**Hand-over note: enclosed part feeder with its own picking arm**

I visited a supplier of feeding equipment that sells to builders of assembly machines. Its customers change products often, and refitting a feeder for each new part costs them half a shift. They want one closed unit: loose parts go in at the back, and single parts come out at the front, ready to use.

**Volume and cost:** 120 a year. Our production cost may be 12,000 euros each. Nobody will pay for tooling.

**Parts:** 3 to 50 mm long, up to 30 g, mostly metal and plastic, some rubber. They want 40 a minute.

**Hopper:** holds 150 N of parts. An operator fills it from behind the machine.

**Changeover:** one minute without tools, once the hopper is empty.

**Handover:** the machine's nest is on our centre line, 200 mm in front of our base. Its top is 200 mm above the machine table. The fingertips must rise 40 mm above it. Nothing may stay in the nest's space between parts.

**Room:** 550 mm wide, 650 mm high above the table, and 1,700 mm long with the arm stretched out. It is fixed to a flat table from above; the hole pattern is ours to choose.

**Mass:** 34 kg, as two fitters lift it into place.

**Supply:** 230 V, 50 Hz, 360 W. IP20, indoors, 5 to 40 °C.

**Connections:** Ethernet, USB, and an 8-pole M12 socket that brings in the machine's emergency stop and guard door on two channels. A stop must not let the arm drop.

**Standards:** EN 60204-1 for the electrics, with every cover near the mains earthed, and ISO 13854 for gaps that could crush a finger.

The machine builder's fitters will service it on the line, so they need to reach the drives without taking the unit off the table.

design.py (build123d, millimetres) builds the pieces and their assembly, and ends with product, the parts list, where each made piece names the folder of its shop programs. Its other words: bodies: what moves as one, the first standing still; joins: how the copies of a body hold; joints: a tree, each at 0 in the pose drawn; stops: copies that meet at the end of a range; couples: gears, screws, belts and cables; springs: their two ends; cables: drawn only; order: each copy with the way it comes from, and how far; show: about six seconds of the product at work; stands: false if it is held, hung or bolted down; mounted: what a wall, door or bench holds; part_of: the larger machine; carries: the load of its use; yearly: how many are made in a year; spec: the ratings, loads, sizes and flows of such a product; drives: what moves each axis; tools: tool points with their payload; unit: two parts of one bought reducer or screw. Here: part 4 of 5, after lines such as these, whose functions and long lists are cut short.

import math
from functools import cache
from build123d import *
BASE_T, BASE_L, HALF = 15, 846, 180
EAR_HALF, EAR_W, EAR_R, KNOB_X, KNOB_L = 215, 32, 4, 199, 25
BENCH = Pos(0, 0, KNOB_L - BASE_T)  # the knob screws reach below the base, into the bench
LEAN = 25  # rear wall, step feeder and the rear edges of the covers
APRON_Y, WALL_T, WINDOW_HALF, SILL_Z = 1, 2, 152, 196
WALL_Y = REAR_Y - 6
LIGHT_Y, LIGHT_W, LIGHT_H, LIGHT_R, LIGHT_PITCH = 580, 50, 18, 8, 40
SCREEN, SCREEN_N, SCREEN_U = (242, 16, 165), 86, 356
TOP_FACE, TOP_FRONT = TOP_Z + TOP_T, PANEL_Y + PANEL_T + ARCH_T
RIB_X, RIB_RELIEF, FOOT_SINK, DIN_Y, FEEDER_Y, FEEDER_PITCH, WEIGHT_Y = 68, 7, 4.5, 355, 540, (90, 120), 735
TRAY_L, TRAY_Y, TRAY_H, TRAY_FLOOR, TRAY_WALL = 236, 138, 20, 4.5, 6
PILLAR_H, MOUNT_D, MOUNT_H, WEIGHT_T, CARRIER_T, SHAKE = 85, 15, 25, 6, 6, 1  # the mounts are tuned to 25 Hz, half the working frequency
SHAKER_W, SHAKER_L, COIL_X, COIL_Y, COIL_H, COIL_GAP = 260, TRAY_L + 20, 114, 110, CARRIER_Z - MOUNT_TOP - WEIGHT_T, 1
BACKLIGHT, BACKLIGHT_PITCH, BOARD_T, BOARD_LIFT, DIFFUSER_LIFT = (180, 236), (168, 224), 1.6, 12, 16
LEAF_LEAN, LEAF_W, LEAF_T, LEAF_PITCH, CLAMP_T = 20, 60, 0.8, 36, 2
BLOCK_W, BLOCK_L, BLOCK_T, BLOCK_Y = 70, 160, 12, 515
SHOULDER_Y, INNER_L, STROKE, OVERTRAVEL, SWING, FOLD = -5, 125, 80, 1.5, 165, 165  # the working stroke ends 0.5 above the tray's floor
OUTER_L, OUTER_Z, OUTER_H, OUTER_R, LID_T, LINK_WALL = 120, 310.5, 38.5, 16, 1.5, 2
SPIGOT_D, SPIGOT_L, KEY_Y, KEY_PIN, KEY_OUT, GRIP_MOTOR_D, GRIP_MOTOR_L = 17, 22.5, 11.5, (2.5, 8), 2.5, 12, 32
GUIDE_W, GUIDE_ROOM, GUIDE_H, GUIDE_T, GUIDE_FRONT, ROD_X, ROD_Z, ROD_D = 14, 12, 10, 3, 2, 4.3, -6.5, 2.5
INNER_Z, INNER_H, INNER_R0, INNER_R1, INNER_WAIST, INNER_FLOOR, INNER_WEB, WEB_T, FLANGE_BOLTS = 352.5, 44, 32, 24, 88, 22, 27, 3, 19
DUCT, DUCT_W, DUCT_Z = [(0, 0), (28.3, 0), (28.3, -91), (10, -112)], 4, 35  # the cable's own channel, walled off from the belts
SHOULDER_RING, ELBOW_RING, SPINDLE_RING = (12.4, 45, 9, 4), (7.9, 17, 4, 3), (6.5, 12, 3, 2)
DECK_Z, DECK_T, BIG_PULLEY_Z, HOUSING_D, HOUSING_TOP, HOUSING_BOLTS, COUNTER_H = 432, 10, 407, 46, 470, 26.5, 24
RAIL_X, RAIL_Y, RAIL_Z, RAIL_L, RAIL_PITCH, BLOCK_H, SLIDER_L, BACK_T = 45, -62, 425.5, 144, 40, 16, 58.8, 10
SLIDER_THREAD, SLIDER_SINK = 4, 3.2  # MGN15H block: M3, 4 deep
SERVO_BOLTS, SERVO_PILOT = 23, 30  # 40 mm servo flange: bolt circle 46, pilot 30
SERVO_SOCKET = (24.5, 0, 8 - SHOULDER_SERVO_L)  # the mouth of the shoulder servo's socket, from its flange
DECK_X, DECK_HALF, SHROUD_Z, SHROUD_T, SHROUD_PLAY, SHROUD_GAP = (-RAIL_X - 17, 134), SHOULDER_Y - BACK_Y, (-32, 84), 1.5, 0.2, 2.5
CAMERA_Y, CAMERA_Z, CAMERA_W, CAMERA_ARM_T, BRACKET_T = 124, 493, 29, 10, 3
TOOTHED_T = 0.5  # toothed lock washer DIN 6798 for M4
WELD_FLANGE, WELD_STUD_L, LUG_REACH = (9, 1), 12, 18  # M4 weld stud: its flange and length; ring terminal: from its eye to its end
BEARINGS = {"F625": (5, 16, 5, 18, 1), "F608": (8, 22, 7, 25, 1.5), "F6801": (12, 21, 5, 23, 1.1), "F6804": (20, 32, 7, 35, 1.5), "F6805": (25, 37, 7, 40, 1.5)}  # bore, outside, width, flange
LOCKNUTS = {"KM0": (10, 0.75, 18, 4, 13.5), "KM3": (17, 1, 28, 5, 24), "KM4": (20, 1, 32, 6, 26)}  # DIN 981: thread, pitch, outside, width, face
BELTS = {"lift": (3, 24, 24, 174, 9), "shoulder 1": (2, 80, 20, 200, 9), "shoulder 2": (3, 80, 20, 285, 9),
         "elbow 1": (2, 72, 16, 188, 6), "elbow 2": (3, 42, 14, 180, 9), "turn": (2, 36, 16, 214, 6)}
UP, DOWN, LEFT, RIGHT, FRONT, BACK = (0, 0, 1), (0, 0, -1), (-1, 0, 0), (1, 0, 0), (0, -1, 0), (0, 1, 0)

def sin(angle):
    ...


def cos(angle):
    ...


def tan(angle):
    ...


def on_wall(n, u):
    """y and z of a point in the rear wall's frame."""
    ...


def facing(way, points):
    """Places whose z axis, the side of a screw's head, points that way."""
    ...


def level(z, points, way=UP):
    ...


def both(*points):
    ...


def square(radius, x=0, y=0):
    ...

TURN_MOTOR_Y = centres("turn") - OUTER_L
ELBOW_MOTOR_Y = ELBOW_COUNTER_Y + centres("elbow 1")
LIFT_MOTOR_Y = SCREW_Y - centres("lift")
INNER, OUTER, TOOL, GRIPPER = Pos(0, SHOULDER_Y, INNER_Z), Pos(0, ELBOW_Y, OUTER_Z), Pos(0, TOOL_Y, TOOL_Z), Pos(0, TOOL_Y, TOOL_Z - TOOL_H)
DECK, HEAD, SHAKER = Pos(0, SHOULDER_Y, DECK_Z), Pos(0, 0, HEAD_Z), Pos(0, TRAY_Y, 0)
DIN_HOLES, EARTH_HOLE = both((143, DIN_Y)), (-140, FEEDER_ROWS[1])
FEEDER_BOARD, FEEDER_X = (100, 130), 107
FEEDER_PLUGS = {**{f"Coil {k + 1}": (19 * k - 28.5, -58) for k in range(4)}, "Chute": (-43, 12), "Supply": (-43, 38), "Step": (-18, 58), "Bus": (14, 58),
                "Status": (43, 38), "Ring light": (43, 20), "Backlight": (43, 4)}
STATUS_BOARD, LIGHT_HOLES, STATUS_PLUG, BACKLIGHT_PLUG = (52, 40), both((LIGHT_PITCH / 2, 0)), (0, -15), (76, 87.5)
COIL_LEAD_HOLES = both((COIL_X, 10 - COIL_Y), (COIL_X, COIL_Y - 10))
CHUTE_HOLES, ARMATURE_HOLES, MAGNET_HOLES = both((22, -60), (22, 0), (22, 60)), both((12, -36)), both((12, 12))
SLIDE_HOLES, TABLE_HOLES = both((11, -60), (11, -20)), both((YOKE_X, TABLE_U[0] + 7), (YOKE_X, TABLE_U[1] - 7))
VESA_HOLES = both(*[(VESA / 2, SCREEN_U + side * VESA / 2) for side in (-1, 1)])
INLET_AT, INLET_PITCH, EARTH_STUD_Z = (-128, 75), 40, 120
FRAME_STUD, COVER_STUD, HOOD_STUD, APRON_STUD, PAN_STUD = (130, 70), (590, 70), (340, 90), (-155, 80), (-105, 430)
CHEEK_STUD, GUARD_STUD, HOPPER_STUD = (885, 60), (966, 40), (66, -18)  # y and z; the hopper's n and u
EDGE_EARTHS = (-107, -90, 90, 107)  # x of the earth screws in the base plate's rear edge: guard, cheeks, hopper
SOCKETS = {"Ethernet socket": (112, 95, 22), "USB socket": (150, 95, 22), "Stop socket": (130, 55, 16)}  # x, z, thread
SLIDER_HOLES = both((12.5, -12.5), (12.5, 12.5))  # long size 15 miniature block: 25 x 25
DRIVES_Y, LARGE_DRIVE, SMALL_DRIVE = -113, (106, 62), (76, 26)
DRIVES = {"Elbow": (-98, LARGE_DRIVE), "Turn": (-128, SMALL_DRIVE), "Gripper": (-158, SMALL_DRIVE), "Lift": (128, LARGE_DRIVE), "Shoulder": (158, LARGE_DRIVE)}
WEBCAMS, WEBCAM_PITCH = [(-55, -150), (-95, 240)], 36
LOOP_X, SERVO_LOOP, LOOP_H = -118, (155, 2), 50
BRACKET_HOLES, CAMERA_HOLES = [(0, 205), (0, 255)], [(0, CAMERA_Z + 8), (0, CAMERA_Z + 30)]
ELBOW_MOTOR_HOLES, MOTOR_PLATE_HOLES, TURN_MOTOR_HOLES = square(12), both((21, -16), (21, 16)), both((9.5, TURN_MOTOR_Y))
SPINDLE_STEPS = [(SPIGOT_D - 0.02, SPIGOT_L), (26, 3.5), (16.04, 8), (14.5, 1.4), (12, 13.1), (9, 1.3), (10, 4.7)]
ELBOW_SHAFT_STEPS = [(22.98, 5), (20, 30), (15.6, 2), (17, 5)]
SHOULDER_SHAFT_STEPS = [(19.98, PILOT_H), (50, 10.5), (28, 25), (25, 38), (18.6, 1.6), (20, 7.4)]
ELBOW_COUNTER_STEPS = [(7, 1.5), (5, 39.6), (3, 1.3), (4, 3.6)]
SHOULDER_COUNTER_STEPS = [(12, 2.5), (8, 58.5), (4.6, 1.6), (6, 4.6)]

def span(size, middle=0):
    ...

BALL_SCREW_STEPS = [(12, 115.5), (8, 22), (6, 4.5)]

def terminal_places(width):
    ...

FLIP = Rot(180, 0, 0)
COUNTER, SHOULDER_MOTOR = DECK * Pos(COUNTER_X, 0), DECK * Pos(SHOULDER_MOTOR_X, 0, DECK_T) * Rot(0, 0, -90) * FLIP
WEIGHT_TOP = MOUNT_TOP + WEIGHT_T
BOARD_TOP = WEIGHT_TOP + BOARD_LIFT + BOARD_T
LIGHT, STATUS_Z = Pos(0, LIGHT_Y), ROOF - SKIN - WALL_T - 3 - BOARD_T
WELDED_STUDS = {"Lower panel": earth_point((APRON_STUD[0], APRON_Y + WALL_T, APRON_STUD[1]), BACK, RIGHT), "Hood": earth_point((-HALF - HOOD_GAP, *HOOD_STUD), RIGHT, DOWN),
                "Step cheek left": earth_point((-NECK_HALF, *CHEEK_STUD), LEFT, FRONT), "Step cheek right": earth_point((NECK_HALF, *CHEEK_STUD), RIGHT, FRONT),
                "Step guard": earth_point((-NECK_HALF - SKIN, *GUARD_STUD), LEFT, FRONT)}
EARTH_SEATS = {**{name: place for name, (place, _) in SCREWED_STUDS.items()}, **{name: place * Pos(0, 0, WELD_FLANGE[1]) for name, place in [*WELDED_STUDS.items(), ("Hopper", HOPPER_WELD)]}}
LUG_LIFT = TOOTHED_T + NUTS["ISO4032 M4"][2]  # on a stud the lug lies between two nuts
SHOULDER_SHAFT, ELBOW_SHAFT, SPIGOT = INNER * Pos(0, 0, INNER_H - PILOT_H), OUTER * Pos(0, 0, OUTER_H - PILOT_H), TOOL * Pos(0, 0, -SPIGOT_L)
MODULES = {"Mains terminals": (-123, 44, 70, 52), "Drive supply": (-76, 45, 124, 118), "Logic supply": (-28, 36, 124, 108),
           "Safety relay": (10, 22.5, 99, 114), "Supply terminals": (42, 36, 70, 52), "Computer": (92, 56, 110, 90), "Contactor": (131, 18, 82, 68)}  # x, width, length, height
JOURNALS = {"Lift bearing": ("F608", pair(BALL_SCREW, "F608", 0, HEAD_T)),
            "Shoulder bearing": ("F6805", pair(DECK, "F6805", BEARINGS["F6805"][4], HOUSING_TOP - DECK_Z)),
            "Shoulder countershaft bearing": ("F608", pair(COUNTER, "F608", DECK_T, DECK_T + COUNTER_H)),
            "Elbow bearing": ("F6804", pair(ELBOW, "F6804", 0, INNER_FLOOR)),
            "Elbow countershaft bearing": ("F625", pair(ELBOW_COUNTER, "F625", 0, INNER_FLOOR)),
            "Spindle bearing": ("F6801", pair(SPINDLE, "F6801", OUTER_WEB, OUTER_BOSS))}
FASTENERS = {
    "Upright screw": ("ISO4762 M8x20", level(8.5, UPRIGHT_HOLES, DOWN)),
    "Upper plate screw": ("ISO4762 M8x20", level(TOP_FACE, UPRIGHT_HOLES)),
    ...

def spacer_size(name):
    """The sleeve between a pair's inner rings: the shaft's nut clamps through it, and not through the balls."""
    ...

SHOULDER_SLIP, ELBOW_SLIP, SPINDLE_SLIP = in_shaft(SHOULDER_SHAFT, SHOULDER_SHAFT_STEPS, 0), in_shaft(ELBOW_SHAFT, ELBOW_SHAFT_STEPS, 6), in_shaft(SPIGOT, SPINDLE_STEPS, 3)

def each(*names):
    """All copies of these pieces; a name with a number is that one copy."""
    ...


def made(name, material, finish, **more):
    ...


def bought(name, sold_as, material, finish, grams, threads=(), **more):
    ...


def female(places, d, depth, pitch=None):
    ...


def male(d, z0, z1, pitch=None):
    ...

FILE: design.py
def end_thread(steps, pitch=None):
    length = sum(step for _, step in steps)
    return male(steps[-1][0], length - steps[-1][1], length, pitch)


def spacer_threads(d, height, stud, depth):
    return male(d, 0, -stud) + female([Pos(0, 0, height)], d, depth)


def motor(name, sold_as, grams, threads):
    return {**bought(name, sold_as, "aluminium", "black paint", grams, threads), f"{name} shaft": {"bought": sold_as, "material": "steel", "finish": "steel"}}


def pulley(name, belt, wheel, grams, note, set_screw=None):
    """A stock pulley, which its supplier bores to order."""
    pitch, *teeth, _, width = BELTS[belt]
    threads = female(facing(RIGHT, [set_screw[:3]]), 3, set_screw[3]) if set_screw else ()
    return bought(name, f"timing pulley {'GT2' if pitch == 2 else '3GT'} {teeth[wheel]} teeth for {width} mm, {note}", "aluminium", "aluminium", grams, threads)


def belt(name, key):
    pitch, _, _, length, width = BELTS[key]
    return bought(name, f"toothed belt {'GT2' if pitch == 2 else '3GT'}, {pitch} mm pitch, {length} long, {width} mm wide", "rubber", "black rubber", round(length * width * pitch / 1400))


def locknut(name, size, grams):
    d, pitch, _, width, _ = LOCKNUTS[size]
    return bought(name, f"locknut {size} M{d}x{pitch}", "steel", "steel", grams, female([Pos(0, 0, width)], d, width, pitch))


def put(names, way=UP, travel=40):
    return {"put": [name for item in names.split("; ") for name in ([item] if item[0] == "@" else each(item))], "from": list(way), "travel": travel}


def screw_in(name, *numbers):
    """One step for the screws of this name that come from the same side."""
    size, places = FASTENERS[name]
    steps = {}
    for k, place in enumerate(places, 1):
        if k in numbers or not numbers:
            steps.setdefault(tuple(round(v, 4) + 0 for v in Plane(place).z_dir), []).append(f"{name}-{k}")
    length = float(size.split("x")[1]) if "x" in size else 8
    return [{"put": names, "from": list(way), "travel": length + 2} for way, names in steps.items()]


def earth_on(name, *way_out):
    """Onto that piece's earth stud: washer, nut, lug, washer, nut. way_out: the moves from the stud's tip to the open, where it is shut in."""
    k, way = list(EARTH_SEATS).index(name) + 1, Plane(EARTH_SEATS[name]).z_dir
    under, lug, over = [{"put": [copy], "path": [list(way * 12), *way_out]} if way_out else put(copy, way, 12)
                        for copy in (f"Earth washer-{2 * k + 1}", f"Earth lug-{k + 1}", f"Earth washer-{2 * k + 2}")]
    return [under, *screw_in("Earth nut", 2 * k - 1), lug, over, *screw_in("Earth nut", 2 * k)]


def bearings_in(name):
    upper, lower = [put(f"{name} outer-{k}; {name} inner-{k}", way, 10) for k, way in ((1, UP), (2, DOWN))]
    return [lower, put(f"{name} spacer", UP, 35), upper]


def belt_on(name):
    # An endless belt is looped over its pulleys before they are fixed, and then tensioned
    return {"put": each(name), "in_place": "wound"}


def group(name, *steps):
    return {"group": name, "steps": list(steps)}


def motor_group(name, pinion, way):
    return group(name, put(f"{name}; {name} shaft"), put(pinion, way, 25), *screw_in(f"{pinion} set screw, thread lock"))


def point(place):
    return list((BENCH * place).position)


def hinge(name, on, moves, place, **more):
    return {"name": name, "type": "hinge", "on": on, "moves": moves, "at": point(place), "axis": list(UP), **more}


def slide(name, on, moves, place, axis, limits):
    return {"name": name, "type": "slide", "on": on, "moves": moves, "at": point(place), "axis": list(axis), "range": list(limits)}


def belted(follows, drive, wheel, driver, band):
    return {"follows": follows, "drive": drive, "between": each(wheel, driver), "belt": f"{band}-1"}


PLATE, SHEET, STAINLESS = "aluminium 6061-T6", "aluminium 5052-H32", "stainless steel 304"
BRIGHT, BLACK, MATT = "anodised aluminium", "#1a1a1a anodised aluminium", "#1a1a1a paint"
OUT_OF_WALL, UP_THE_WALL, THROW = (0, cos(LEAN), sin(LEAN)), (0, -sin(LEAN), cos(LEAN)), (0, -cos(LEAF_LEAN), sin(LEAF_LEAN))
INTO_WALL, THROW_BACK = tuple(-v for v in OUT_OF_WALL), tuple(-v for v in THROW)
SERVO_THREADS = female(level(0, square(SERVO_BOLTS)), 4, 10)

pieces = {
    **made("Base plate", PLATE, "#b4b4cc anodised aluminium"), **made("Hood", SHEET, "#bcbcbc paint", inside=MATT), **made("Front frame", SHEET, "#9ba0a3 paint", inside=MATT),
    **made("Rear cover", SHEET, "#cacaca paint", inside=MATT), **made("Front panel", SHEET, "#8a8a8a paint"), **made("Panel frame", PLATE, BLACK),
    **made("Lower panel", SHEET, "#48494b paint"), **made("Rear wall", SHEET, "#48494b paint"), **made("Light cap", "acrylic", "#3fae42 plastic"),
    **made("Screen stand", SHEET, "#48494b paint"), **made("Upright", "aluminium 6063-T6", BLACK), **made("Upper plate", PLATE, BLACK), **made("Camera bracket", PLATE, BLACK),
    **made("Loop bracket", SHEET, BLACK), **made("Catch pan", SHEET, BLACK),
    **made("Hopper floor", STAINLESS, "stainless steel"), **made("Hopper side right", STAINLESS, "stainless steel"), **made("Hopper side left", STAINLESS, "stainless steel"),
    **made("Step cheek right", SHEET, BRIGHT), **made("Step cheek left", SHEET, BRIGHT), **made("Drop wall", PLATE, BRIGHT), **made("Slide bar", PLATE, BRIGHT),
    **made("Fixed step", "acetal (POM)", "black plastic"), **made("Pusher", "acetal (POM)", "black plastic"), **made("Step guard", SHEET, "#cacaca paint"),
    **made("Step yoke", PLATE, BRIGHT), **made("Sill", PLATE, BRIGHT), **made("Baffle", SHEET, BRIGHT),
    **made("Drive block", PLATE, BRIGHT), **made("Chute bar", PLATE, BRIGHT), **made("Chute", SHEET, "#5a5c58 anodised aluminium"),
    **made("Outrigger", SHEET, BRIGHT), **made("Chute weight", "mild steel S235", "zinc steel"),
    **made("Leaf spring", "stainless spring steel 301", "stainless steel", flexible=True), **made("Leaf clamp", STAINLESS, "stainless steel"),
    **made("Counterweight", "mild steel S235", "zinc steel"), **made("Tray carrier", PLATE, BLACK), **made("Tray", "acetal (POM)", "white plastic"),
    **made("Shaker spring", "spring steel", "steel"), **made("Diffuser", "acrylic", "white plastic"),
    **made("Backlight board", "FR4", "white plastic"), **made("Feeder board", "FR4", "green plastic"), **made("Status board", "FR4", "green plastic"),
    **made("Lift column", PLATE, BRIGHT), **made("Lift head", PLATE, BRIGHT), **made("Nut holder", PLATE, BRIGHT), **made("Carriage plate", PLATE, BRIGHT),
    **made("Carriage deck", PLATE, BRIGHT), **made("Shoulder housing", PLATE, BRIGHT), **made("Countershaft block", PLATE, BRIGHT),
    **made("Carriage guard front", "PETG", "black plastic"), **made("Carriage guard rear", "PETG", "black plastic"), **made("Motor plate", SHEET, BLACK),
    **made("Shoulder shaft", "steel C45", "blackened steel", threads=end_thread(SHOULDER_SHAFT_STEPS, 1)),
    **made("Shoulder countershaft", "steel C45", "blackened steel", threads=end_thread(SHOULDER_COUNTER_STEPS)),
    **made("Elbow shaft", "steel C45", "blackened steel", threads=end_thread(ELBOW_SHAFT_STEPS, 1)),
    **made("Elbow countershaft", "steel C45", "blackened steel", threads=end_thread(ELBOW_COUNTER_STEPS)),
    **made("Tool spindle", "steel C45", "blackened steel", threads=end_thread(SPINDLE_STEPS, 0.75)),
    **made("Inner link", PLATE, BLACK), **made("Inner lid", "acetal (POM)", "black plastic"), **made("Motor lid", "acetal (POM)", "black plastic"),
    **made("Outer link", PLATE, "#c4bfb6 anodised aluminium"), **made("Outer lid", "acetal (POM)", "black plastic"), **made("Tool body", PLATE, "#c4161c anodised aluminium"),
    **made("Latch", STAINLESS, "stainless steel"), **made("Latch plunger", "stainless steel 303", "stainless steel"), **made("Latch spring", "spring steel", "steel"), **made("Index plate", STAINLESS, "stainless steel"),
    **made("Jaw guide", "aluminium 7075-T6", BLACK), **made("Jaw", "free-cutting steel 11SMnPb30", "blackened steel"),

    **{name: {"bought": size} for name, (size, _) in FASTENERS.items()},
    **{name: {"bought": FASTENERS[name][0], "finish": "zinc steel"} for name in ("Hood screw", "Pan screw", "Earth stud", "Earth screw", "Earth nut")},
    **bought("Earth washer", "toothed lock washer DIN 6798 A, 4.3 x 8", "spring steel", "zinc steel", 0.1),
    **bought("Earth weld stud", "weld stud M4x12 with large flange 9, AlMg3, for capacitor discharge", "aluminium", "aluminium", 0.5, male(4, WELD_FLANGE[1], WELD_STUD_L)),
    **bought("Hopper earth stud", "weld stud M4x12 with large flange 9, stainless steel, for capacitor discharge", "stainless steel", "stainless steel", 1.6, male(4, WELD_FLANGE[1], WELD_STUD_L)),
    **{f"{name} {ring}": {"bought": f"flanged ball bearing {size}-2RS {'x'.join(map(str, BEARINGS[size][:3]))}", "material": "bearing steel", "finish": "steel"}
       for name, (size, _) in JOURNALS.items() for ring in ("outer", "inner")},
    # Each spacer is picked to suit its housing, for 0.01 to 0.02 of preload.
    **{f"{name} spacer": {"bought": "ground inner ring spacer {:g} x {:g} x {:g}".format(*spacer_size(name)), "material": "steel", "finish": "steel"} for name in JOURNALS},
    **bought("Knob screw", "knurled knob screw M8x25, knob 23", "steel", "black plastic", 19, male(8, 0, -KNOB_L), hosted=True),
    **bought("Tray thumb screw", "knurled thumb screw M4x12 with nylon locking patch", "steel", "black plastic", 4, male(4, 0, -12)),
    **bought("Guide rod", "ground shoulder screw 2.5 x 26, M2", "stainless steel", "stainless steel", 1.4, male(2, 0, GUIDE_T)),
    **bought("Status board spacer", "nylon spacer 3.2 x 6 x 3", "PA6", "white plastic", 0.1),
    **bought("Board spacer", "hexagon spacer M3x12, male and female", "brass", "nickel", 2.5, spacer_threads(3, BOARD_LIFT, 5, 7)),
    **bought("Diffuser spacer", "hexagon spacer M3x16, male and female", "brass", "nickel", 3.4, spacer_threads(3, DIFFUSER_LIFT, 6, 7)),
    **bought("Pillar", "hexagon spacer M5x85, male and female", "aluminium", "aluminium", 20, spacer_threads(5, PILLAR_H, 7, 12)),
    **bought("Rubber mount", "vibration mount 15 x 25, 40 Shore A, M5 male and female", "rubber NR", "black rubber", 10, spacer_threads(5, MOUNT_H, 8, 8)),
    **bought("Lift buffer", "rubber buffer 8 x 3 with M3 stud", "rubber NR", "black rubber", 0.6, male(3, 0, -5)),
    **bought("Diamond pin", "hardened diamond locating pin, shank 4 m6 x 8, head 3.98 x 8", "bearing steel", "steel", 1.4),
    **bought("Shoulder stop pin", "hardened dowel pin ISO 8734, 4 m6 x 18", "bearing steel", "steel", 1.8),
    **bought("Elbow stop pin", "hardened dowel pin ISO 8734, 3 m6 x 10", "bearing steel", "steel", 0.6),
    **bought("Shoulder buffer", "polyurethane rubber sleeve 4 x 8 x 9", "rubber PU", "black rubber", 0.4),
    **bought("Elbow buffer", "polyurethane rubber sleeve 3 x 6 x 2.5", "rubber PU", "black rubber", 0.1),
    **bought("Shoulder washer", "shim washer DIN 988, 20 x 28 x 1", "steel", "steel", 2.4),
    **bought("Elbow idler", "belt idler 14 x 10 on ball bearings, stud with M3 female", "steel", "steel", 9, female([FLIP], 3, 8)),
    **bought("Shoulder slip ring", "capsule slip ring 12.4 x 45, 24 ways of 2 A, 48 V", "PBT-GF30", "black plastic", 14),
    **bought("Elbow slip ring", "capsule slip ring 7.9 x 17, 12 ways of 1 A, 48 V", "PBT-GF30", "black plastic", 4),
    **bought("Spindle slip ring", "capsule slip ring 6.5 x 12, 6 ways of 1 A, 48 V", "PBT-GF30", "black plastic", 2),
    **bought("Latch bush", "plain bush 2.5 x 5 x 2", "phosphor bronze", "brass", 0.25),
    **locknut("Shoulder locknut, thread lock", "KM4", 19), **locknut("Elbow locknut, thread lock", "KM3", 13), **locknut("Spindle locknut, thread lock", "KM0", 4),
    **motor("Lift servo", "servo motor 40 mm, 48 V 100 W, 0.32 N m, 3000 rpm, absolute encoder, power-off brake 0.35 N m that closes within 0.1 s", 640, SERVO_THREADS),
    **motor("Shoulder servo", "servo motor 40 mm, 48 V 100 W, 0.32 N m, 3000 rpm, absolute encoder", 460, SERVO_THREADS),
    **motor("Elbow motor", "flat brushless servo motor 43 mm, 48 V 50 W, 0.095 N m, absolute encoder", 115, female(level(0, ELBOW_MOTOR_HOLES), 3, 6.5)),
    **motor("Turn motor", "right-angle DC gear motor 16 mm, 24 V 5 W, 26:1, 0.1 N m, with encoder", 70, female(level(0, both((9.5, 0))), 2, 4)),
    **motor("Grip motor", "planetary DC gear motor 12 mm, 24 V 2 W, 64:1, 0.045 N m, with encoder", 17, ()),
    **bought("Grip pinion", "spur pinion module 0.3, 12 teeth, D bore 1.5", "brass", "brass", 0.3),
    **pulley("Lift pinion", "lift", 1, 12, "bore 8", (8, 0, -3.5, 4)), **pulley("Shoulder pinion", "shoulder 1", 1, 6, "bore 8", (8, 0, -3.5, 4)),
    **pulley("Elbow pinion", "elbow 1", 1, 3, "bore 4", (6, 0, -2.5, 4)), **pulley("Turn pinion", "turn", 1, 3, "bore 4", (6, 0, -2.5, 4)),
    **pulley("Lift pulley", "lift", 0, 8, "D bore 8"), **pulley("Shoulder counter pulley", "shoulder 1", 0, 58, "D bore 8"),
    **pulley("Shoulder counter pinion", "shoulder 2", 1, 7, "D bore 8"), **pulley("Shoulder pulley", "shoulder 2", 0, 100, "bore 28, bolt circle 38"),
    **pulley("Elbow counter pulley", "elbow 1", 0, 33, "D bore 5"), **pulley("Elbow counter pinion", "elbow 2", 1, 3, "D bore 5"),
    **pulley("Elbow pulley", "elbow 2", 0, 19, "D bore 20"), **pulley("Spindle pulley", "turn", 0, 4, "bore 16 H7"),
    **belt("Lift belt", "lift"), **belt("Shoulder first belt", "shoulder 1"), **belt("Shoulder second belt", "shoulder 2"),
    **belt("Elbow first belt", "elbow 1"), **belt("Elbow second belt", "elbow 2"), **belt("Turn belt", "turn"),
    **bought("Lift rail", "profile rail MGN15, 144 long", "steel", "steel", 152),
    **bought("Lift rail block", "profile rail block MGN15H with wipers", "steel", "steel", 92, female(facing(BACK, [(x, BLOCK_H, z) for x, z in SLIDER_HOLES]), 3, SLIDER_THREAD)),
    **bought("Ball screw", "ball screw 12 x 10 with flange nut, end machined", "steel", "steel", 105, end_thread(BALL_SCREW_STEPS)),
    **bought("Ball nut", "ball screw 12 x 10 with flange nut, end machined", "steel", "steel", 100),
    **bought("Voice coil", "frameless voice coil actuator 25 mm, 24 V 5 W, 10.2 N, stroke 2, with Hall position sensor", "steel", "black paint", 70, female([FLIP], 5, 7.5)),

    **bought("Voice coil plunger", "frameless voice coil actuator 25 mm, 24 V 5 W, 10.2 N, stroke 2, with Hall position sensor", "aluminium", "aluminium", 14, female([Pos(0, 0, COIL_H)], 5, 7.5)),
    **bought("Chute magnet", "vibrator solenoid actuator 24 V 12 W, 40 N, with armature", "steel", "black paint", 300, female(level(0, MAGNET_HOLES, DOWN), 4, 10)),
    **bought("Chute armature", "vibrator solenoid actuator 24 V 12 W, 40 N, with armature", "steel", "zinc steel", 125, female(level(0, ARMATURE_HOLES), 4, 10)),
    **bought("Step slide", "electric slide actuator 24 V 20 W, 100 N, stroke 95, with encoder and driver", "aluminium", "aluminium", 400, female(facing(FRONT, [(x, -26, u) for x, u in SLIDE_HOLES]), 4, 7.5)),
    **bought("Step slide table", "electric slide actuator 24 V 20 W, 100 N, stroke 95, with encoder and driver", "aluminium", "aluminium", 55),
    **bought("Camera", "industrial camera 5 MP, USB 3, 5 V 3 W, C-mount", "aluminium", "black paint", 80,
             female([FLIP], 25.4, 4.5, 0.794) + female(facing(BACK, [(x, CAMERA_W / 2, z - CAMERA_Z) for x, z in CAMERA_HOLES]), 3, 6.5)),
    **bought("Lens", "C-mount lens 8 mm", "aluminium", "black paint", 60, male(25.4, 0, 3.8, 0.794) + female([Pos(0, 0, -38) * FLIP], 25.5, 4, 0.5)),
    **bought("Ring light", "LED ring light 90 mm, 24 V 6 W, on the filter thread", "aluminium", "black paint", 95, male(25.5, 0, 3.5, 0.5)),
    **bought("Webcam", "USB camera module 2 MP, 5 V 1 W", "ABS", "black plastic", 25),
    **bought("Touch panel", "touch panel 10 inch, 24 V 8 W, USB-C, VESA 75", "aluminium", "#b8b8b8 paint", 750, female(facing(FRONT, [(x, 0, u - SCREEN_U) for x, u in VESA_HOLES]), 4, 7)),
    **bought("Servo drive", "servo drive 12 to 60 V, 5 A, 15 A peak, CANopen, two-channel STO, stop input, brake output", "aluminium", "dark grey paint", 170),
    **bought("Small servo drive", "servo drive 12 to 30 V, 0.5 A, 1 A peak, CANopen, stop input, with 1 A fuse", "aluminium", "dark grey paint", 50),
    **bought("Mounting rail", "DIN rail TS35 x 7.5, 300 long", "steel", "zinc steel", 93),
    **bought("Mains terminals", "DIN rail terminal block L, N, PE, 230 V 16 A, push-in, ten bridged PE ways", "PA6 V0", "grey plastic", 55),
    **bought("Drive supply", "DIN rail power supply 230 V to 48 V 5 A, 240 W, efficiency at least 0.88", "aluminium", "aluminium", 750),
    **bought("Logic supply", "DIN rail power supply 230 V to 24 V 5 A, 120 W, efficiency at least 0.88", "aluminium", "aluminium", 480),
    **bought("Safety relay", "two-channel safety relay 24 V, two instant and two delayed contacts, 6 A", "PA6 V0", "yellow plastic", 190),
    **bought("Contactor", "two-pole contactor with mirror contact, coil 24 V, 20 A at 24 V DC", "PA6 V0", "grey plastic", 130),
    **bought("Supply terminals", "DIN rail distribution terminal block 24 V 16 A", "PA6 V0", "grey plastic", 45),
    **bought("Computer", "DIN rail computer 24 V 20 W, Ethernet, USB 3, CAN, RS-485", "aluminium", "dark grey paint", 520),
    **bought("Earth lug", "ring terminal M4, 1.5 mm2", "copper", "tin", 1),
    **bought("Mains inlet", "IEC C14 inlet 230 V with switch, fuse 4 A and filter", "PA6 V0", "black plastic", 85),
    **bought("Ethernet socket", "RJ45 panel socket M22", "brass", "nickel", 22, male(22, 0, -22, 1)),
    **bought("USB socket", "USB panel socket M22", "brass", "nickel", 22, male(22, 0, -22, 1)),
    **bought("Stop socket", "M12 panel socket, 8 poles, M16 body", "brass", "nickel", 16, male(16, 0, -22, 1.5)),
    **bought("Data socket nut", "panel nut M22x1", "brass", "nickel", 6, female([Pos(0, 0, 4)], 22, 4, 1)),
    **bought("Screen gland", "split cable gland M16x1.5 for 4.5 mm", "PA6", "black plastic", 6, male(16, 0, -8, 1.5)),
    **bought("Screen gland nut", "panel nut M16x1.5", "brass", "nickel", 4, female([Pos(0, 0, 4)], 16, 4, 1.5)),
    **bought("Stop socket nut", "panel nut M16x1.5", "brass", "nickel", 4, female([Pos(0, 0, 4)], 16, 4, 1.5)),
}

order = [  # the base lies on a trestle frame, so that a driver reaches its underside
    group("gripper", put("Jaw guide"), put("Jaw-1", DOWN, 15), put("Jaw-2", DOWN, 15), put("Guide rod", FRONT, 30), put("Tool body"), *screw_in("Jaw guide screw"),
          put("Key pin", UP, 8), put("Index plate", FRONT, 5)),
    group("latch", put("Latch"), put("Latch pin", RIGHT, 5)),
    group("spindle", put("Tool spindle"), put("Spindle pulley"), put("Spindle slip ring", UP, 20), put("Grip motor; Grip motor shaft", DOWN), put("Grip pinion", DOWN, 15)),
    motor_group("Turn motor", "Turn pinion", DOWN),
    group("outer link", put("Outer link"), *bearings_in("Spindle bearing"), put("@spindle", DOWN), put("Spindle locknut, thread lock"), put("Elbow hub dowel", UP, 10),
          put("Elbow shaft"), *screw_in("Elbow hub screw"), put("Elbow slip ring"), put("Elbow stop pin-1"), put("@Turn motor", UP, 45), belt_on("Turn belt"), *screw_in("Turn motor screw"),
          put("Outer lid", DOWN, 45), *screw_in("Outer lid screw")),
    group("Elbow motor", put("Elbow motor; Elbow motor shaft"), put("Motor plate", UP, 20), *screw_in("Elbow motor screw"), put("Elbow pinion", UP, 25), *screw_in("Elbow pinion set screw, thread lock")),
    group("arm", put("Inner link"), *bearings_in("Elbow bearing"), *bearings_in("Elbow countershaft bearing"), put("Elbow stop pin-2", DOWN, 15), put("Elbow buffer", DOWN, 10),
          put("Elbow countershaft", DOWN, 50), put("Elbow counter pinion"), put("@outer link", DOWN, 45), put("Elbow pulley"), put("Elbow locknut, thread lock"), belt_on("Elbow second belt"),
          put("Elbow idler"), *screw_in("Elbow idler screw"), put("Elbow counter pulley"), *screw_in("Elbow countershaft nut, thread lock"), put("@Elbow motor", DOWN, 45),
          belt_on("Elbow first belt"), *screw_in("Motor plate screw"), put("Motor lid", DOWN, 10), *screw_in("Motor lid screw"), put("Inner lid"), *screw_in("Inner lid screw"),
          put("Shoulder shaft"), put("Shoulder pulley", UP, 80), *screw_in("Shoulder flange screw"), put("Shoulder stop pin-1"), put("Shoulder slip ring", UP, 50)),
    motor_group("Shoulder servo", "Shoulder pinion", DOWN),
    group("carriage", put("Carriage deck"), put("Shoulder housing"), *screw_in("Housing screw"), *bearings_in("Shoulder bearing"), put("Shoulder stop pin-2", DOWN, 15), put("Shoulder buffer", DOWN, 10),
          put("Countershaft block"), *screw_in("Countershaft block screw"), *bearings_in("Shoulder countershaft bearing"), put("@Shoulder servo"), *screw_in("Shoulder servo screw"),
          put("Shoulder countershaft", UP, 70), put("Shoulder counter pulley", DOWN), put("Shoulder counter pinion", DOWN), *screw_in("Shoulder countershaft nut, thread lock"), belt_on("Shoulder first belt"),
          put("Carriage plate"), *screw_in("Deck dowel"), put("Diamond pin-2", DOWN, 18), *screw_in("Deck screw"), put("@arm", DOWN, 85), put("Shoulder washer"), put("Shoulder locknut, thread lock"), belt_on("Shoulder second belt"),
          put("Carriage guard front", FRONT, 50), put("Carriage guard rear", BACK, 50), *screw_in("Carriage guard screw")),
    motor_group("Lift servo", "Lift pinion", UP),
    group("ball screw", put("Ball screw; Ball nut"), put("Nut holder", UP, 70), *screw_in("Ball nut screw")),
    group("lift head", put("Lift head"), *bearings_in("Lift bearing"), put("Lift buffer-3; Lift buffer-4", DOWN, 10), put("@ball screw", DOWN), put("Lift pulley"), *screw_in("Lift pulley nut, thread lock"),
          put("@Lift servo", DOWN), belt_on("Lift belt"), *screw_in("Lift servo screw")),
    group("column", put("Lift column"), put("Lift rail", BACK), *screw_in("Rail screw"), put("Lift rail block", UP, 65), *screw_in("Head dowel"), put("Diamond pin-1", UP, 18)),
    group("camera", put("Camera bracket"), put("Camera", FRONT), *screw_in("Camera screw"), put("Lens", DOWN, 10), put("Ring light", DOWN, 10)),
    group("upper deck", put("Upper plate"), put("Lift buffer-1; Lift buffer-2"), put("@column"), *screw_in("Column screw"), put("@lift head", UP, 160), *screw_in("Head screw"),
          put("@carriage", DOWN, 145), *screw_in("Holder dowel"), put("Diamond pin-3", BACK, 18), *screw_in("Rail block screw"), *screw_in("Holder screw"),
          put("Servo drive; Small servo drive"), *screw_in("Servo drive screw, thread lock"), put("Webcam"), *screw_in("Webcam screw"), put("@camera"), *screw_in("Camera bracket screw"),
          put("Loop bracket"), *screw_in("Loop bracket screw"), put("Panel frame", FRONT), *screw_in("Panel frame screw")),
    group("shaker", put("Counterweight"), put("Voice coil; Voice coil plunger"), *screw_in("Coil screw, thread lock"), put("Shaker spring"), put("Board spacer-5; Board spacer-6; Board spacer-7; Board spacer-8")),
    group("chute bar", put("Chute bar"), put("Chute armature", DOWN), *screw_in("Armature screw, thread lock")),
    group("chute drive", put("Drive block"), put("Chute magnet"), *screw_in("Chute magnet screw, thread lock"), put("Leaf spring-1", THROW), put("Leaf spring-3", THROW), put("Leaf clamp-1", THROW),
          *screw_in("Lower leaf screw, thread lock", 1, 2), put("@chute bar", RIGHT, 70), put("Leaf clamp-3", THROW),
          *screw_in("Upper leaf screw, thread lock", 1, 2), put("Leaf spring-2", THROW_BACK), put("Leaf spring-4", THROW_BACK), put("Leaf clamp-2; Leaf clamp-4", THROW_BACK),
          *screw_in("Lower leaf screw, thread lock", 3, 4), *screw_in("Upper leaf screw, thread lock", 3, 4),
          put("Outrigger-1", LEFT), put("Outrigger-2", RIGHT), put("Chute weight", BACK), *screw_in("Outrigger screw, thread lock"),
          put("Rubber mount-5; Rubber mount-6; Rubber mount-7; Rubber mount-8", DOWN), put("Pillar-5; Pillar-6; Pillar-7; Pillar-8", DOWN)),
    group("hopper", put("Hopper floor"), put("Hopper side right", RIGHT), put("Hopper side left", LEFT),  # TIG corner welds
          put("Hopper earth stud", RIGHT, 15), *earth_on("Hopper")),
    group("pusher", put("Pusher-1"), put("Step yoke-1", LEFT), put("Pusher-2", RIGHT), put("Step yoke-2", RIGHT), *screw_in("Pusher screw"),
          put("Step slide; Step slide table", INTO_WALL), *screw_in("Yoke screw"), put("Slide bar", INTO_WALL), *screw_in("Step slide screw")),
    group("left cheek", put("Step cheek left"), put("Earth weld stud-3", LEFT, 15), *screw_in("Cheek nut", 1, 3), *earth_on("Step cheek left")),
    group("right cheek", put("Step cheek right"), put("Earth weld stud-4", RIGHT, 15), *screw_in("Cheek nut", 2, 4), *earth_on("Step cheek right")),
    group("step guard", put("Step guard"), put("Earth weld stud-5", LEFT, 15), *earth_on("Step guard")),
    group("step feeder", put("@left cheek"), put("@pusher", RIGHT), put("Drop wall", RIGHT), put("Sill", RIGHT), put("Fixed step", UP_THE_WALL, 100), put("@right cheek", RIGHT), *screw_in("Cheek screw"),
          put("@step guard", BACK), *screw_in("Guard screw"), put("@hopper", OUT_OF_WALL, 120), *screw_in("Fixed step screw"), *screw_in("Hopper screw"), *screw_in("Hopper nut"), put("Baffle", UP, 120)),
    group("screen", put("Screen stand"), *screw_in("Stand nut"), put("Touch panel", OUT_OF_WALL), *screw_in("Touch panel screw")),
    group("rear wall", put("Rear wall"), *screw_in("Inlet nut"), *screw_in("Rear wall nut"), *screw_in("Earth stud", 1), *earth_on("Rear wall"),
          put("Screen gland", OUT_OF_WALL, 15), put("Screen gland nut", INTO_WALL, 15),
          put("Mains inlet", BACK, 55), *screw_in("Inlet screw"), put("Ethernet socket; USB socket; Stop socket", BACK, 25), put("Data socket nut; Stop socket nut", FRONT, 25),
          put("@screen", OUT_OF_WALL), *screw_in("Stand screw")),
    group("rear cover", put("Rear cover"), put("Rear standoff-1", RIGHT, 6), put("Rear standoff-2", LEFT, 6), *screw_in("Rear cover nut"), *screw_in("Earth stud", 3), *earth_on("Rear cover"), put("@rear wall", BACK, 60),
          put("Light cap"), put("Status board spacer", DOWN, 10), put("Status board", DOWN, 10), *screw_in("Light screw")),
    group("front frame", put("Front frame"), put("Front standoff-1", RIGHT, 6), put("Front standoff-2", LEFT, 6), *screw_in("Front frame nut")),
    group("lower panel", put("Lower panel"), put("Earth weld stud-1", BACK, 15), *screw_in("Lower panel nut"), *earth_on("Lower panel")),
    group("catch pan", put("Catch pan"), *screw_in("Pan nut"), *screw_in("Earth stud", 2), *earth_on("Catch pan")),
    group("hood", put("Hood"), put("Earth weld stud-2", RIGHT, 15), *earth_on("Hood")),
    put("Base plate"), put("Upright"), *screw_in("Upright screw"), put("@lower panel"), *screw_in("Lower panel screw"), put("Mounting rail"), *screw_in("Mounting rail screw"),
    put("; ".join(MODULES)), put("Earth washer-1"), put("Earth lug-1"), put("Earth washer-2"), *screw_in("Earth screw", 1),
    put("Board spacer-1; Board spacer-2; Board spacer-3; Board spacer-4"), put("Feeder board"), *screw_in("Feeder board screw"),
    put("@chute drive"), *screw_in("Pillar screw, thread lock"), put("@catch pan", UP, 420), *screw_in("Pan foot screw"), put("Pillar-1; Pillar-2; Pillar-3; Pillar-4"),
    put("Rubber mount-1; Rubber mount-2; Rubber mount-3; Rubber mount-4"),
    put("@shaker"), *screw_in("Counterweight screw, thread lock"), put("Backlight board"), put("Diffuser spacer"), put("Diffuser"), *screw_in("Diffuser screw"),
    put("Tray carrier"), *screw_in("Carrier screw, thread lock"), put("Tray"), put("Tray thumb screw"), put("Chute", UP, 25), *screw_in("Chute screw, thread lock"),
    put("@upper deck", UP, 170), *screw_in("Upper plate screw"), *screw_in("Lower panel top screw"),
    put("@rear cover", BACK, 480), *screw_in("Rear cover screw"), *screw_in("Rear wall screw"), *screw_in("Pan screw"), put("@step feeder", BACK, 130), *screw_in("Cheek foot screw"),
    put("; ".join(each("Earth washer")[-8:-4]), BACK, 12), put("; ".join(each("Earth lug")[-4:]), BACK, 12), put("; ".join(each("Earth washer")[-4:]), BACK, 12),
    *screw_in("Earth screw", 2, 3, 4, 5),
    put("@front frame", FRONT, 450), *screw_in("Front frame screw"), *screw_in("Front frame foot screw"),
    *screw_in("Earth stud", 4), *earth_on("Front frame", [0, 60, 0], [-50, 0, 0]),  # only now, as the stud wouldn't pass the lower panel
    put("Front panel", FRONT), *screw_in("Front panel screw"), put("@hood", UP, 590), *screw_in("Hood screw"), put("Knob screw"),
    put("@gripper", DOWN), put("Latch plunger", LEFT, 15), put("Latch spring", LEFT, 15), put("Latch bush", LEFT, 8), put("@latch", LEFT, 8),
]


def cable(d, colour, *runs):
    """Each run is a body and the corners that it holds, bent at 3.4 diameters; between two runs the cable hangs free."""
    through = []
    for body, *corners in runs:
        corners = [Vector(corner) + BENCH.position for corner in corners]
        ways = [(b - a).normalized() for a, b in zip(corners, corners[1:])]
        stations = [(corners[0], ways[0])]
        for corner, a, b in zip(corners[1:], ways, ways[1:]):
            back = 3.4 * d * tan(a.get_angle(b) / 2)
            stations += [(corner - a * back, a), (corner + b * back, b)]
        through += [[body, list(at), list(way)] for at, way in stations + [(corners[-1], ways[-1])]]
    return {"d": d, "finish": f"{colour} rubber", "through": through}


def fixed(d, colour, *corners):
    return cable(d, colour, ("frame", *corners))


def held(body, frame, *corners):
    return (body, *[(frame * Pos(*corner)).position for corner in corners])


def rise(start, z):
    """Straight out of a terminal or plug, up to that height."""
    return [start, (*start[:2], z)]


def terminal(name, number, side):
    x, width, length, height = MODULES[name]
    return x + terminal_places(width)[number], DIN_Y + side * (length / 2 - 6), BASE_T + height - 14


def plug(axis, which, shift=0):
    x, (pitch, height) = DRIVES[axis]
    return x, DRIVES_Y + {"supply": -1, "bus": 0, "motor": 1}[which] * (pitch - 14) / 3 + shift, TOP_FACE + height + 8


def socket(name):
    x, y = FEEDER_PLUGS[name]
    return FEEDER_X + x, FEEDER_Y + y, BASE_T + BOARD_LIFT + BOARD_T


def bridge(d, colour, a, b, z, *between):
    return fixed(d, colour, *rise(a, z), *[(x, y, z) for x, y in between], *rise(b, z)[::-1])


def lug_end(name):
    return tuple((EARTH_SEATS[name] * Pos(0, -LUG_REACH, LUG_LIFT + 2)).position)


def earth_lead(name, number, side, *between):
    """From a PE way of its own up to the height of the first corner, and on into that piece's lug."""
    end = lug_end(name)
    return fixed(2.6, "green", *rise(terminal("Mains terminals", number, side), (*between, end)[0][2]), *between, end)


def edge_lead(name, x, z, *between):
    """From a screw of its own in the base plate's rear edge up to that height, and on into that piece's lug."""
    return fixed(2.6, "green", *rise((x, BASE_L + TOOTHED_T + 2, BASE_T / 2 + LUG_REACH), z), *between, lug_end(name))


def riser(start, under, x, y, top):
    """From a terminal under the catch pan, round the pan's edge and up."""
    return [*rise(start, under), (x, y, under), (x, y, top)]


def to_drive(d, colour, start, under, side, rank, end):
    """Up behind the upper plate, forward along its edge, and over into a drive's plug."""
    x, low, y = side * SIDE_LANE, TOP_FACE + 4 + 5 * rank, -45 + 6 * rank
    return fixed(d, colour, *riser(start, under, x, 314 - 6 * rank, low), (x, y, low), (x, y, 528 - 4 * rank), *rise(end, 528 - 4 * rank)[::-1])


def to_shoulder(d, colour, axis, lane, y):
    """From a drive to the loop bracket, in a free arch to the tie inside the guard's rim, and on to the shoulder's slip ring."""
    (x, front, top), low, wall, stub = plug(axis, "motor"), TOP_FACE + 4, DECK_X[0] + 2, SHOULDER_SLIP.position.Z + SHOULDER_RING[3] - DECK_Z
    return cable(d, colour, ("frame", *rise((x, front, top), top + 14), (x, -42, top + 14), (x, -42, low), (LOOP_X + lane, -22, low), *rise((LOOP_X + lane, SHOULDER_Y, low), TOP_FACE + LOOP_H)),
                 held("carriage", DECK, (wall, 8 + y, SHROUD_Z[1] + 4), (wall, 8 + y, stub + 13), (0, y, stub + 13), (0, y, stub)))


def to_shoulder_servo(d, colour):
    """From its drive down to the right loop bracket, then up and over into the servo's socket. The arch rolls as the lift moves, and keeps its radius of 29."""
    (x, front, top), tie, low = plug("Shoulder", "motor"), SERVO_LOOP[1] - WALL_T - d / 2, TOP_FACE + 8
    drop, over, end = (front + tie) / 2, top + 5 * d, (SHOULDER_MOTOR * Pos(*SERVO_SOCKET)).position
    near, far = Vector(x, tie, end.Z + 8), end + Vector(0, 0, 8)
    crown, way = (near + far) / 2 + Vector(UP) * (far - near).length / 2, (far - near).normalized()
    return cable(d, colour, ("frame", *rise((x, front, top), over), (x, drop, over), (x, drop, low), (x, tie, low), near), ("frame", crown - way, crown + way), ("carriage", far, end))


def below(place, ring, frame):
    """The height of a slip ring's foot in that frame."""
    return place.position.Z - ring[1] - frame.position.Z


MAINS, POLES, MOTOR_LEADS, SIDE_LANE = ("brown", "blue", "green"), ("red", "black"), ("orange", "grey"), 172
COIL_LEADS = [(x, y + TRAY_Y, WEIGHT_TOP) for x, y in COIL_LEAD_HOLES]
EARTH_LANE, HOOD_LANE, FRONT_WAYS = lug_end("Front frame")[0], lug_end("Hood")[0], terminal("Mains terminals", 0, -1)[1]
IN_SHOULDER, IN_ELBOW = below(SHOULDER_SLIP, SHOULDER_RING, INNER), below(ELBOW_SLIP, ELBOW_RING, OUTER)

# Rails: 230 V 4 A from the fused inlet and its switch to both supplies. Base plate, rear wall, catch pan, rear cover, front frame, lower panel and hood
#   each have a green and yellow earth wire of 1.5 mm2, from a PE way of its own to a screw or stud of its own, with toothed washers on metal that is masked from the coat.
#   Step cheeks, hopper and step guard each have the same wire from a screw of its own in the base plate's rear edge; as it runs in the open, it must still become 4 mm2.
#   48 V 5 A from the drive supply straight to the drives of lift, shoulder and elbow (CAN from the computer), whose current limits hold them to 4 A together.
#   24 V 5 A from the logic supply, through the supply terminals, to computer (and its touch panel) and safety relay,
#   and through the contactor to the feeder board and the two small drives, each of which has a 1 A fuse.
#   5 V 0.5 A from the feeder board's converter to its controller and the Hall sensors; 5 V over USB to the three cameras.
# Stop (category 1): the host's stop button and guard door come in on two channels at the M12 socket. The relay's instant contacts make all five drives
#   brake on their ramps, the lift's in 0.1 s, and the lift's drive closes its brake at standstill, while the torque still holds.
#   0.3 s after the stop the relay's delayed contacts open the STO inputs and drop the contactor. It switches no load.
# The absolute encoders of lift, shoulder and elbow count whole turns too; the tool is homed by a camera on its index plate, the gripper on its open stop.
# The leads' plugs and ties aren't drawn
# Lift drive: lift servo, its encoder and brake, one hybrid cable. Shoulder drive: servo and encoder, a hybrid cable for continuous flexing, in a rolling loop.
# Elbow, turn and gripper drives: one hybrid cable each, in a free loop to the carriage. Slip rings in the three hollow shafts take the joints' turning,
#   so no lead is twisted: 24 ways at the shoulder (the elbow's phases on two each), 12 at the elbow, 6 at the tool.
#   From its slip ring each of these motors has an orange lead for its windings and a grey one for its encoder.
# Feeder board (RS-485 from the computer): four bridges for the voice coils, with their Hall sensors in the same cable; one bridge for the
#   chute magnet; switches for backlight, ring light and status light; 24 V and RS-485 for the step slide's own driver and encoder.
cables = [
    *[fixed(2.6, colour, (x, WALL_Y - 48, 90), (x, y, 90), (x, y, z)) for k, colour in enumerate(MAINS) for x, y, z in [terminal("Mains terminals", 2 + k, 1)]],
    fixed(2.6, "green", *rise(terminal("Mains terminals", 5, 1), 75), (EARTH_HOLE[0], 520, 75), (EARTH_HOLE[0], 520, BASE_T + 2.5), (EARTH_HOLE[0], EARTH_HOLE[1] - LUG_REACH, BASE_T + 2.5)),
    earth_lead("Rear wall", 6, 1, *[(-160, y, EARTH_STUD_Z) for y in (440, lug_end("Rear wall")[1])]),
    earth_lead("Catch pan", 7, 1),
    earth_lead("Rear cover", 1, 1, (EARTH_LANE, 520, COVER_STUD[1])),
    earth_lead("Front frame", 0, -1, (EARTH_LANE, FRONT_WAYS, FRAME_STUD[1])),
    earth_lead("Lower panel", 1, -1, *[(x, y, APRON_STUD[1]) for x, y in ((EARTH_LANE, FRONT_WAYS), (EARTH_LANE, 220), (-125, 110), (-125, lug_end("Lower panel")[1]))]),
    # The loop lets the hood rise 150, so that a hand reaches under its hem to put the lead in or take it out.
    earth_lead("Hood", 0, 1, (HOOD_LANE, 430, 105), (HOOD_LANE, 430, 40), (HOOD_LANE, HOOD_STUD[0], 40)),
    edge_lead("Step guard", EDGE_EARTHS[0], GUARD_STUD[1], (lug_end("Step guard")[0], 930, GUARD_STUD[1])),
    edge_lead("Step cheek left", EDGE_EARTHS[1], CHEEK_STUD[1]),
    edge_lead("Step cheek right", EDGE_EARTHS[2], CHEEK_STUD[1]),
    edge_lead("Hopper", EDGE_EARTHS[3], 40, (*lug_end("Hopper")[:2], 40)),
    *[bridge(2.6, colour, terminal("Mains terminals", first + k, -1), terminal(supply, k, -1), z + 3 * k)
      for supply, first, z in (("Drive supply", 5, 137), ("Logic supply", 2, 147)) for k, colour in enumerate(MAINS)],
    *[bridge(2.6, colour, terminal(a, i + k, side), terminal(b, j + k, side), z + 3 * k) for k, colour in enumerate(POLES) for a, i, b, j, side, z in (
        ("Logic supply", 4, "Supply terminals", 0, 1, 147), ("Supply terminals", 4, "Computer", 0, -1, 112),
        ("Supply terminals", 0, "Safety relay", 2, -1, 136), ("Supply terminals", 2, "Contactor", 0, -1, 120))],
    fixed(4.5, "yellow", *rise(terminal("Safety relay", 3, 1), 160), (130, 640, 160), (130, 720, 55), (130, WALL_Y - 22, 55)),
    bridge(3, "yellow", terminal("Safety relay", 1, -1), terminal("Contactor", 2, -1), 146),
    *[fixed(4.5, colour, *rise(terminal("Computer", k, 1), 122), (SOCKETS[name][0], 660, 122), (SOCKETS[name][0], 740, 95), (SOCKETS[name][0], WALL_Y - 22, 95))
      for name, colour, k in (("Ethernet socket", "blue", 6), ("USB socket", "black", 9))],
    fixed(4.5, "black", *riser(terminal("Computer", 8, 1), 170, SIDE_LANE, 440, 420), (0, *on_wall(-60, SCREEN_U)), (0, *on_wall(SCREEN_N, SCREEN_U))),
    fixed(4.5, "black", *riser(terminal("Computer", 6, -1), 160, SIDE_LANE, 296, 460), (50, 180, 460), (50, 180, 560), (0, CAMERA_Y, 560), (0, CAMERA_Y, CAMERA_Z + 48)),
    fixed(3, "black", *riser(terminal("Computer", 4, -1), 180, -SIDE_LANE, 320, 475), *rise((*WEBCAMS[1], TOP_FACE + 22), 475)[::-1]),
    to_drive(3, "black", terminal("Computer", 5, -1), 176, -1, 3, (*WEBCAMS[0], TOP_FACE + 22)),
    # 48 V, 24 V, and the stop signals with CAN, each looped from drive to drive
    to_drive(4, "red", terminal("Drive supply", 6, 1), 162, -1, 0, plug("Elbow", "supply", -5)),
    to_drive(4, "red", terminal("Contactor", 1, 1), 167, -1, 1, plug("Gripper", "supply", -3)),
    to_drive(4, "yellow", terminal("Safety relay", 0, -1), 172, -1, 2, plug("Gripper", "bus", -3)),
    to_drive(4, "violet", terminal("Computer", 9, -1), 150, 1, 0, plug("Shoulder", "bus", -5)),
    *[bridge(4, "red", plug(a, "supply", 3), plug(b, "supply", 3), z) for a, b, z in (("Gripper", "Turn", 485), ("Lift", "Shoulder", 520))],
    *[bridge(4, "violet", plug(a, "bus", y), plug(b, "bus", y), z) for a, b, y, z in (("Gripper", "Turn", 3, 485), ("Turn", "Elbow", -3, 520), ("Lift", "Shoulder", 5, 520))],
    bridge(4, "red", plug("Elbow", "supply", 5), plug("Lift", "supply", -5), 522, (-70, -168), (100, -168)),
    bridge(4, "violet", plug("Elbow", "bus", 5), plug("Lift", "bus", -5), 532, (-65, -160), (80, -160)),
    # Motors
    fixed(5, "orange", *rise(plug("Lift", "motor"), 525), (85, -80, 525), (85, -80, 452), (85, LIFT_MOTOR_Y, 452), (29, LIFT_MOTOR_Y, 452)),
    to_shoulder_servo(5, "orange"),
    to_shoulder(3.2, "orange", "Elbow", 5, 2.3), to_shoulder(2, "orange", "Turn", 0, -0.5), to_shoulder(2, "black", "Gripper", -4, -2.7),
    *[cable(2.4, colour, held("inner link", INNER, (-3.6, k, IN_SHOULDER), (-3.6, k, 12 - k), (-3.6, ELBOW_MOTOR_Y + 21.2, 12 - k))) for colour, k in zip(MOTOR_LEADS, span(2.6))],
    cable(2.8, "black", held("inner link", INNER, (0, 0, IN_SHOULDER), *[(x, y, z) for (x, y), z in zip(DUCT, (38, 38, 42.2, 42.2))],
                             (0, -INNER_L, 42.2), (0, -INNER_L, ELBOW_SLIP.position.Z + ELBOW_RING[3] - INNER_Z))),
    *[cable(1.6, colour, held("outer link", OUTER, (k - 1.4, 0, IN_ELBOW), (k - 1.4, 0, 19 - k), (-10.5, -10, 19 - k), (-10.5, -28, 22.5 - k), (-10.5, TURN_MOTOR_Y - 48, 22.5 - k)))
      for colour, k in zip(MOTOR_LEADS, span(1.8))],
    cable(2, "black", held("outer link", OUTER, (1.8, 0, IN_ELBOW), (1.8, 0, 19), (10.5, -10, 19), (10.5, -28, 22.5), (10.5, -70, 22.5), (10.5, -88, 35.5), (0, -108, 35.5),
                           (0, -OUTER_L, 35.5), (0, -OUTER_L, SPINDLE_SLIP.position.Z + SPINDLE_RING[3] - OUTER_Z))),
    *[cable(1.6, colour, held("tool", SPIGOT, (k, 0, below(SPINDLE_SLIP, SPINDLE_RING, SPIGOT)), (k, 0, GRIP_MOTOR_L))) for colour, k in zip(MOTOR_LEADS, span(1.8))],
    # Feeder board
    bridge(4, "red", terminal("Contactor", 0, 1), socket("Supply"), 135),
    bridge(4, "violet", terminal("Computer", 2, 1), socket("Bus"), 112),
    *[bridge(4, "grey", socket(f"Coil {k + 1}"), lead, 50 + 4.5 * k, (SIDE_LANE, 425), (SIDE_LANE, 205), *[(0, 205)] * (lead[0] < 0 or lead[1] < TRAY_Y)) for k, lead in enumerate(COIL_LEADS)],
    bridge(4, "white", socket("Backlight"), (BACKLIGHT_PLUG[0], TRAY_Y + BACKLIGHT_PLUG[1], BOARD_TOP - BOARD_T), 70, (SIDE_LANE, 425), (SIDE_LANE, 215)),
    fixed(4, "white", *rise(socket("Ring light"), 140), (SIDE_LANE, 420, 140), (SIDE_LANE, 420, 300), (SIDE_LANE, 305, 475), (80, CAMERA_Y, 475), (32, CAMERA_Y, 475), (32, CAMERA_Y, CAMERA_Z - 38)),
    fixed(4, "white", *riser(socket("Status"), 150, SIDE_LANE, 540, 500), *rise((STATUS_PLUG[0], LIGHT_Y + STATUS_PLUG[1], STATUS_Z), 500)[::-1]),
    fixed(4, "grey", *rise(socket("Chute"), 161), (socket("Chute")[0], BLOCK_Y + 9, 161), (26, BLOCK_Y + 9, 161)),
    fixed(4, "grey", *rise(socket("Step"), 90), (0, 680, 90), (0, *on_wall(-66, -8)), (0, *on_wall(-37, -8)), (0, *on_wall(-37, 14))),
]

product = {
    "name": "Enclosed flexible part feeder with a SCARA picking arm and gripper",
    "yearly": 120,
    "pieces": pieces,
    "bodies": {
        "frame": ["Base plate-1"],  # with the counterweight and the chute's drive, which float on their rubber mounts
        "lift rotor": each("Lift servo shaft", "Lift pinion", "Lift pinion set screw, thread lock"),
        "ball screw": each("Ball screw", "Lift pulley", "Lift pulley nut, thread lock", "Lift bearing inner", "Lift bearing spacer"),
        "carriage": each("Carriage deck", "Carriage plate", "Deck screw", "Lift rail block", "Rail block screw", "Ball nut", "Nut holder", "Ball nut screw", "Holder screw", "Shoulder housing",
                         "Housing screw", "Shoulder bearing outer", "Shoulder stop pin-2", "Shoulder buffer", "Countershaft block", "Countershaft block screw", "Shoulder countershaft bearing outer",
                         "Shoulder servo", "Shoulder servo screw", "Shoulder first belt", "Shoulder second belt", "Deck dowel", "Holder dowel", "Diamond pin-2", "Diamond pin-3",
                         "Carriage guard front", "Carriage guard rear", "Carriage guard screw"),
        "shoulder rotor": each("Shoulder servo shaft", "Shoulder pinion", "Shoulder pinion set screw, thread lock"),
        "shoulder countershaft": each("Shoulder countershaft", "Shoulder counter pulley", "Shoulder counter pinion", "Shoulder countershaft nut, thread lock", "Shoulder countershaft bearing inner",
                                      "Shoulder countershaft bearing spacer"),
        "inner link": each("Inner link", "Shoulder shaft", "Shoulder pulley", "Shoulder flange screw", "Shoulder stop pin-1", "Shoulder locknut, thread lock", "Shoulder washer", "Shoulder bearing inner",
                           "Shoulder bearing spacer", "Shoulder slip ring", "Motor plate", "Motor plate screw", "Inner lid", "Inner lid screw", "Elbow stop pin-2", "Elbow idler", "Elbow idler screw",
                           "Motor lid", "Motor lid screw", "Elbow motor", "Elbow motor screw", "Elbow buffer", "Elbow bearing outer", "Elbow countershaft bearing outer", "Elbow first belt", "Elbow second belt"),
        "elbow rotor": each("Elbow motor shaft", "Elbow pinion", "Elbow pinion set screw, thread lock"),
        "elbow countershaft": each("Elbow countershaft", "Elbow counter pulley", "Elbow counter pinion", "Elbow countershaft nut, thread lock", "Elbow countershaft bearing inner", "Elbow countershaft bearing spacer"),
        "outer link": each("Outer link", "Elbow shaft", "Elbow hub screw", "Elbow pulley", "Elbow locknut, thread lock", "Elbow bearing inner", "Elbow bearing spacer", "Elbow stop pin-1",
                           "Elbow slip ring", "Elbow hub dowel", "Outer lid", "Outer lid screw", "Turn motor", "Turn motor screw", "Turn belt", "Spindle bearing outer"),
        "turn rotor": each("Turn motor shaft", "Turn pinion", "Turn pinion set screw, thread lock"),
        "tool": each("Tool spindle", "Spindle pulley", "Spindle locknut, thread lock", "Spindle bearing inner", "Spindle bearing spacer", "Spindle slip ring",
                     "Tool body", "Key pin", "Latch bush", "Latch spring", "Index plate", "Jaw guide", "Jaw guide screw", "Guide rod", "Grip motor"),
        "latch": each("Latch", "Latch pin", "Latch plunger"),
        "grip rotor": each("Grip motor shaft", "Grip pinion"),
        "front jaw": ["Jaw-1"],
        "rear jaw": ["Jaw-2"],
        "tray": each("Tray carrier", "Tray", "Tray thumb screw", "Voice coil plunger", "Carrier screw, thread lock"),
        "chute": each("Chute", "Chute bar", "Chute screw, thread lock", "Chute armature", "Armature screw, thread lock", "Leaf clamp-3", "Leaf clamp-4", "Upper leaf screw, thread lock"),
        "pusher": each("Pusher", "Step yoke", "Step slide table", "Pusher screw", "Yoke screw"),
    },
    "joins": [
        *[[ring, f"{housing}-1", "press"] for name, housing in zip(JOURNALS, ("Lift head", "Shoulder housing", "Countershaft block", "Inner link", "Inner link", "Outer link")) for ring in each(f"{name} outer")],
        *[[copy, *each(host), "press"] for name, host in (
            ("Front standoff", "Front frame"), ("Rear standoff", "Rear cover"), ("Inlet nut", "Rear wall"), ("Stand nut", "Screen stand"), ("Lower panel nut", "Lower panel"),
            ("Front frame nut", "Front frame"), ("Rear cover nut", "Rear cover"), ("Rear wall nut", "Rear wall"), ("Pan nut", "Catch pan"),
            ("Shoulder stop pin-1", "Shoulder pulley"), ("Shoulder stop pin-2", "Carriage deck"), ("Shoulder buffer", "Shoulder stop pin-2"),
            ("Elbow stop pin-1", "Outer link"), ("Elbow stop pin-2", "Inner link"), ("Elbow buffer", "Elbow stop pin-2"),
            ("Head dowel", "Lift column"), ("Holder dowel", "Carriage plate"), ("Deck dowel", "Carriage deck"), ("Elbow hub dowel", "Outer link"), ("Spindle pulley", "Tool spindle"),
            ("Diamond pin-1", "Lift column"), ("Diamond pin-2", "Carriage deck"), ("Diamond pin-3", "Carriage plate"),
            ("Key pin", "Tool body"), ("Latch bush", "Tool body"), ("Latch pin", "Latch"), ("Latch plunger", "Latch")) for copy in each(name)],
        *[[nut, f"Step cheek {side}-1", "press"] for nut, side in zip(each("Cheek nut"), ("left", "right") * 2)],
        *[[f"{name}-1", f"{shaft}-1", "glue"] for name, shaft in (  # retaining compound
            ("Shoulder slip ring", "Shoulder shaft"), ("Elbow slip ring", "Elbow shaft"), ("Spindle slip ring", "Tool spindle"), ("Grip motor", "Tool spindle"))],
        *[["Baffle-1", f"Step cheek {side}-1", "rests"] for side in ("left", "right")],
        *[[f"{name}-1", "Mounting rail-1", "snap"] for name in MODULES],
        ["Hopper side right-1", "Hopper floor-1", "weld"], ["Hopper side left-1", "Hopper floor-1", "weld"],
            *[[stud, f"{name}-1", "weld"] for stud, name in zip(each("Earth weld stud"), WELDED_STUDS)],  # capacitor discharge, before the coat
        ["Hopper earth stud-1", "Hopper side right-1", "weld"],
        ["Index plate-1", "Tool body-1", "glue"],
        ["Grip pinion-1", "Grip motor shaft-1", "glue"],  # the flat drives it, retaining compound keeps it on
    ],
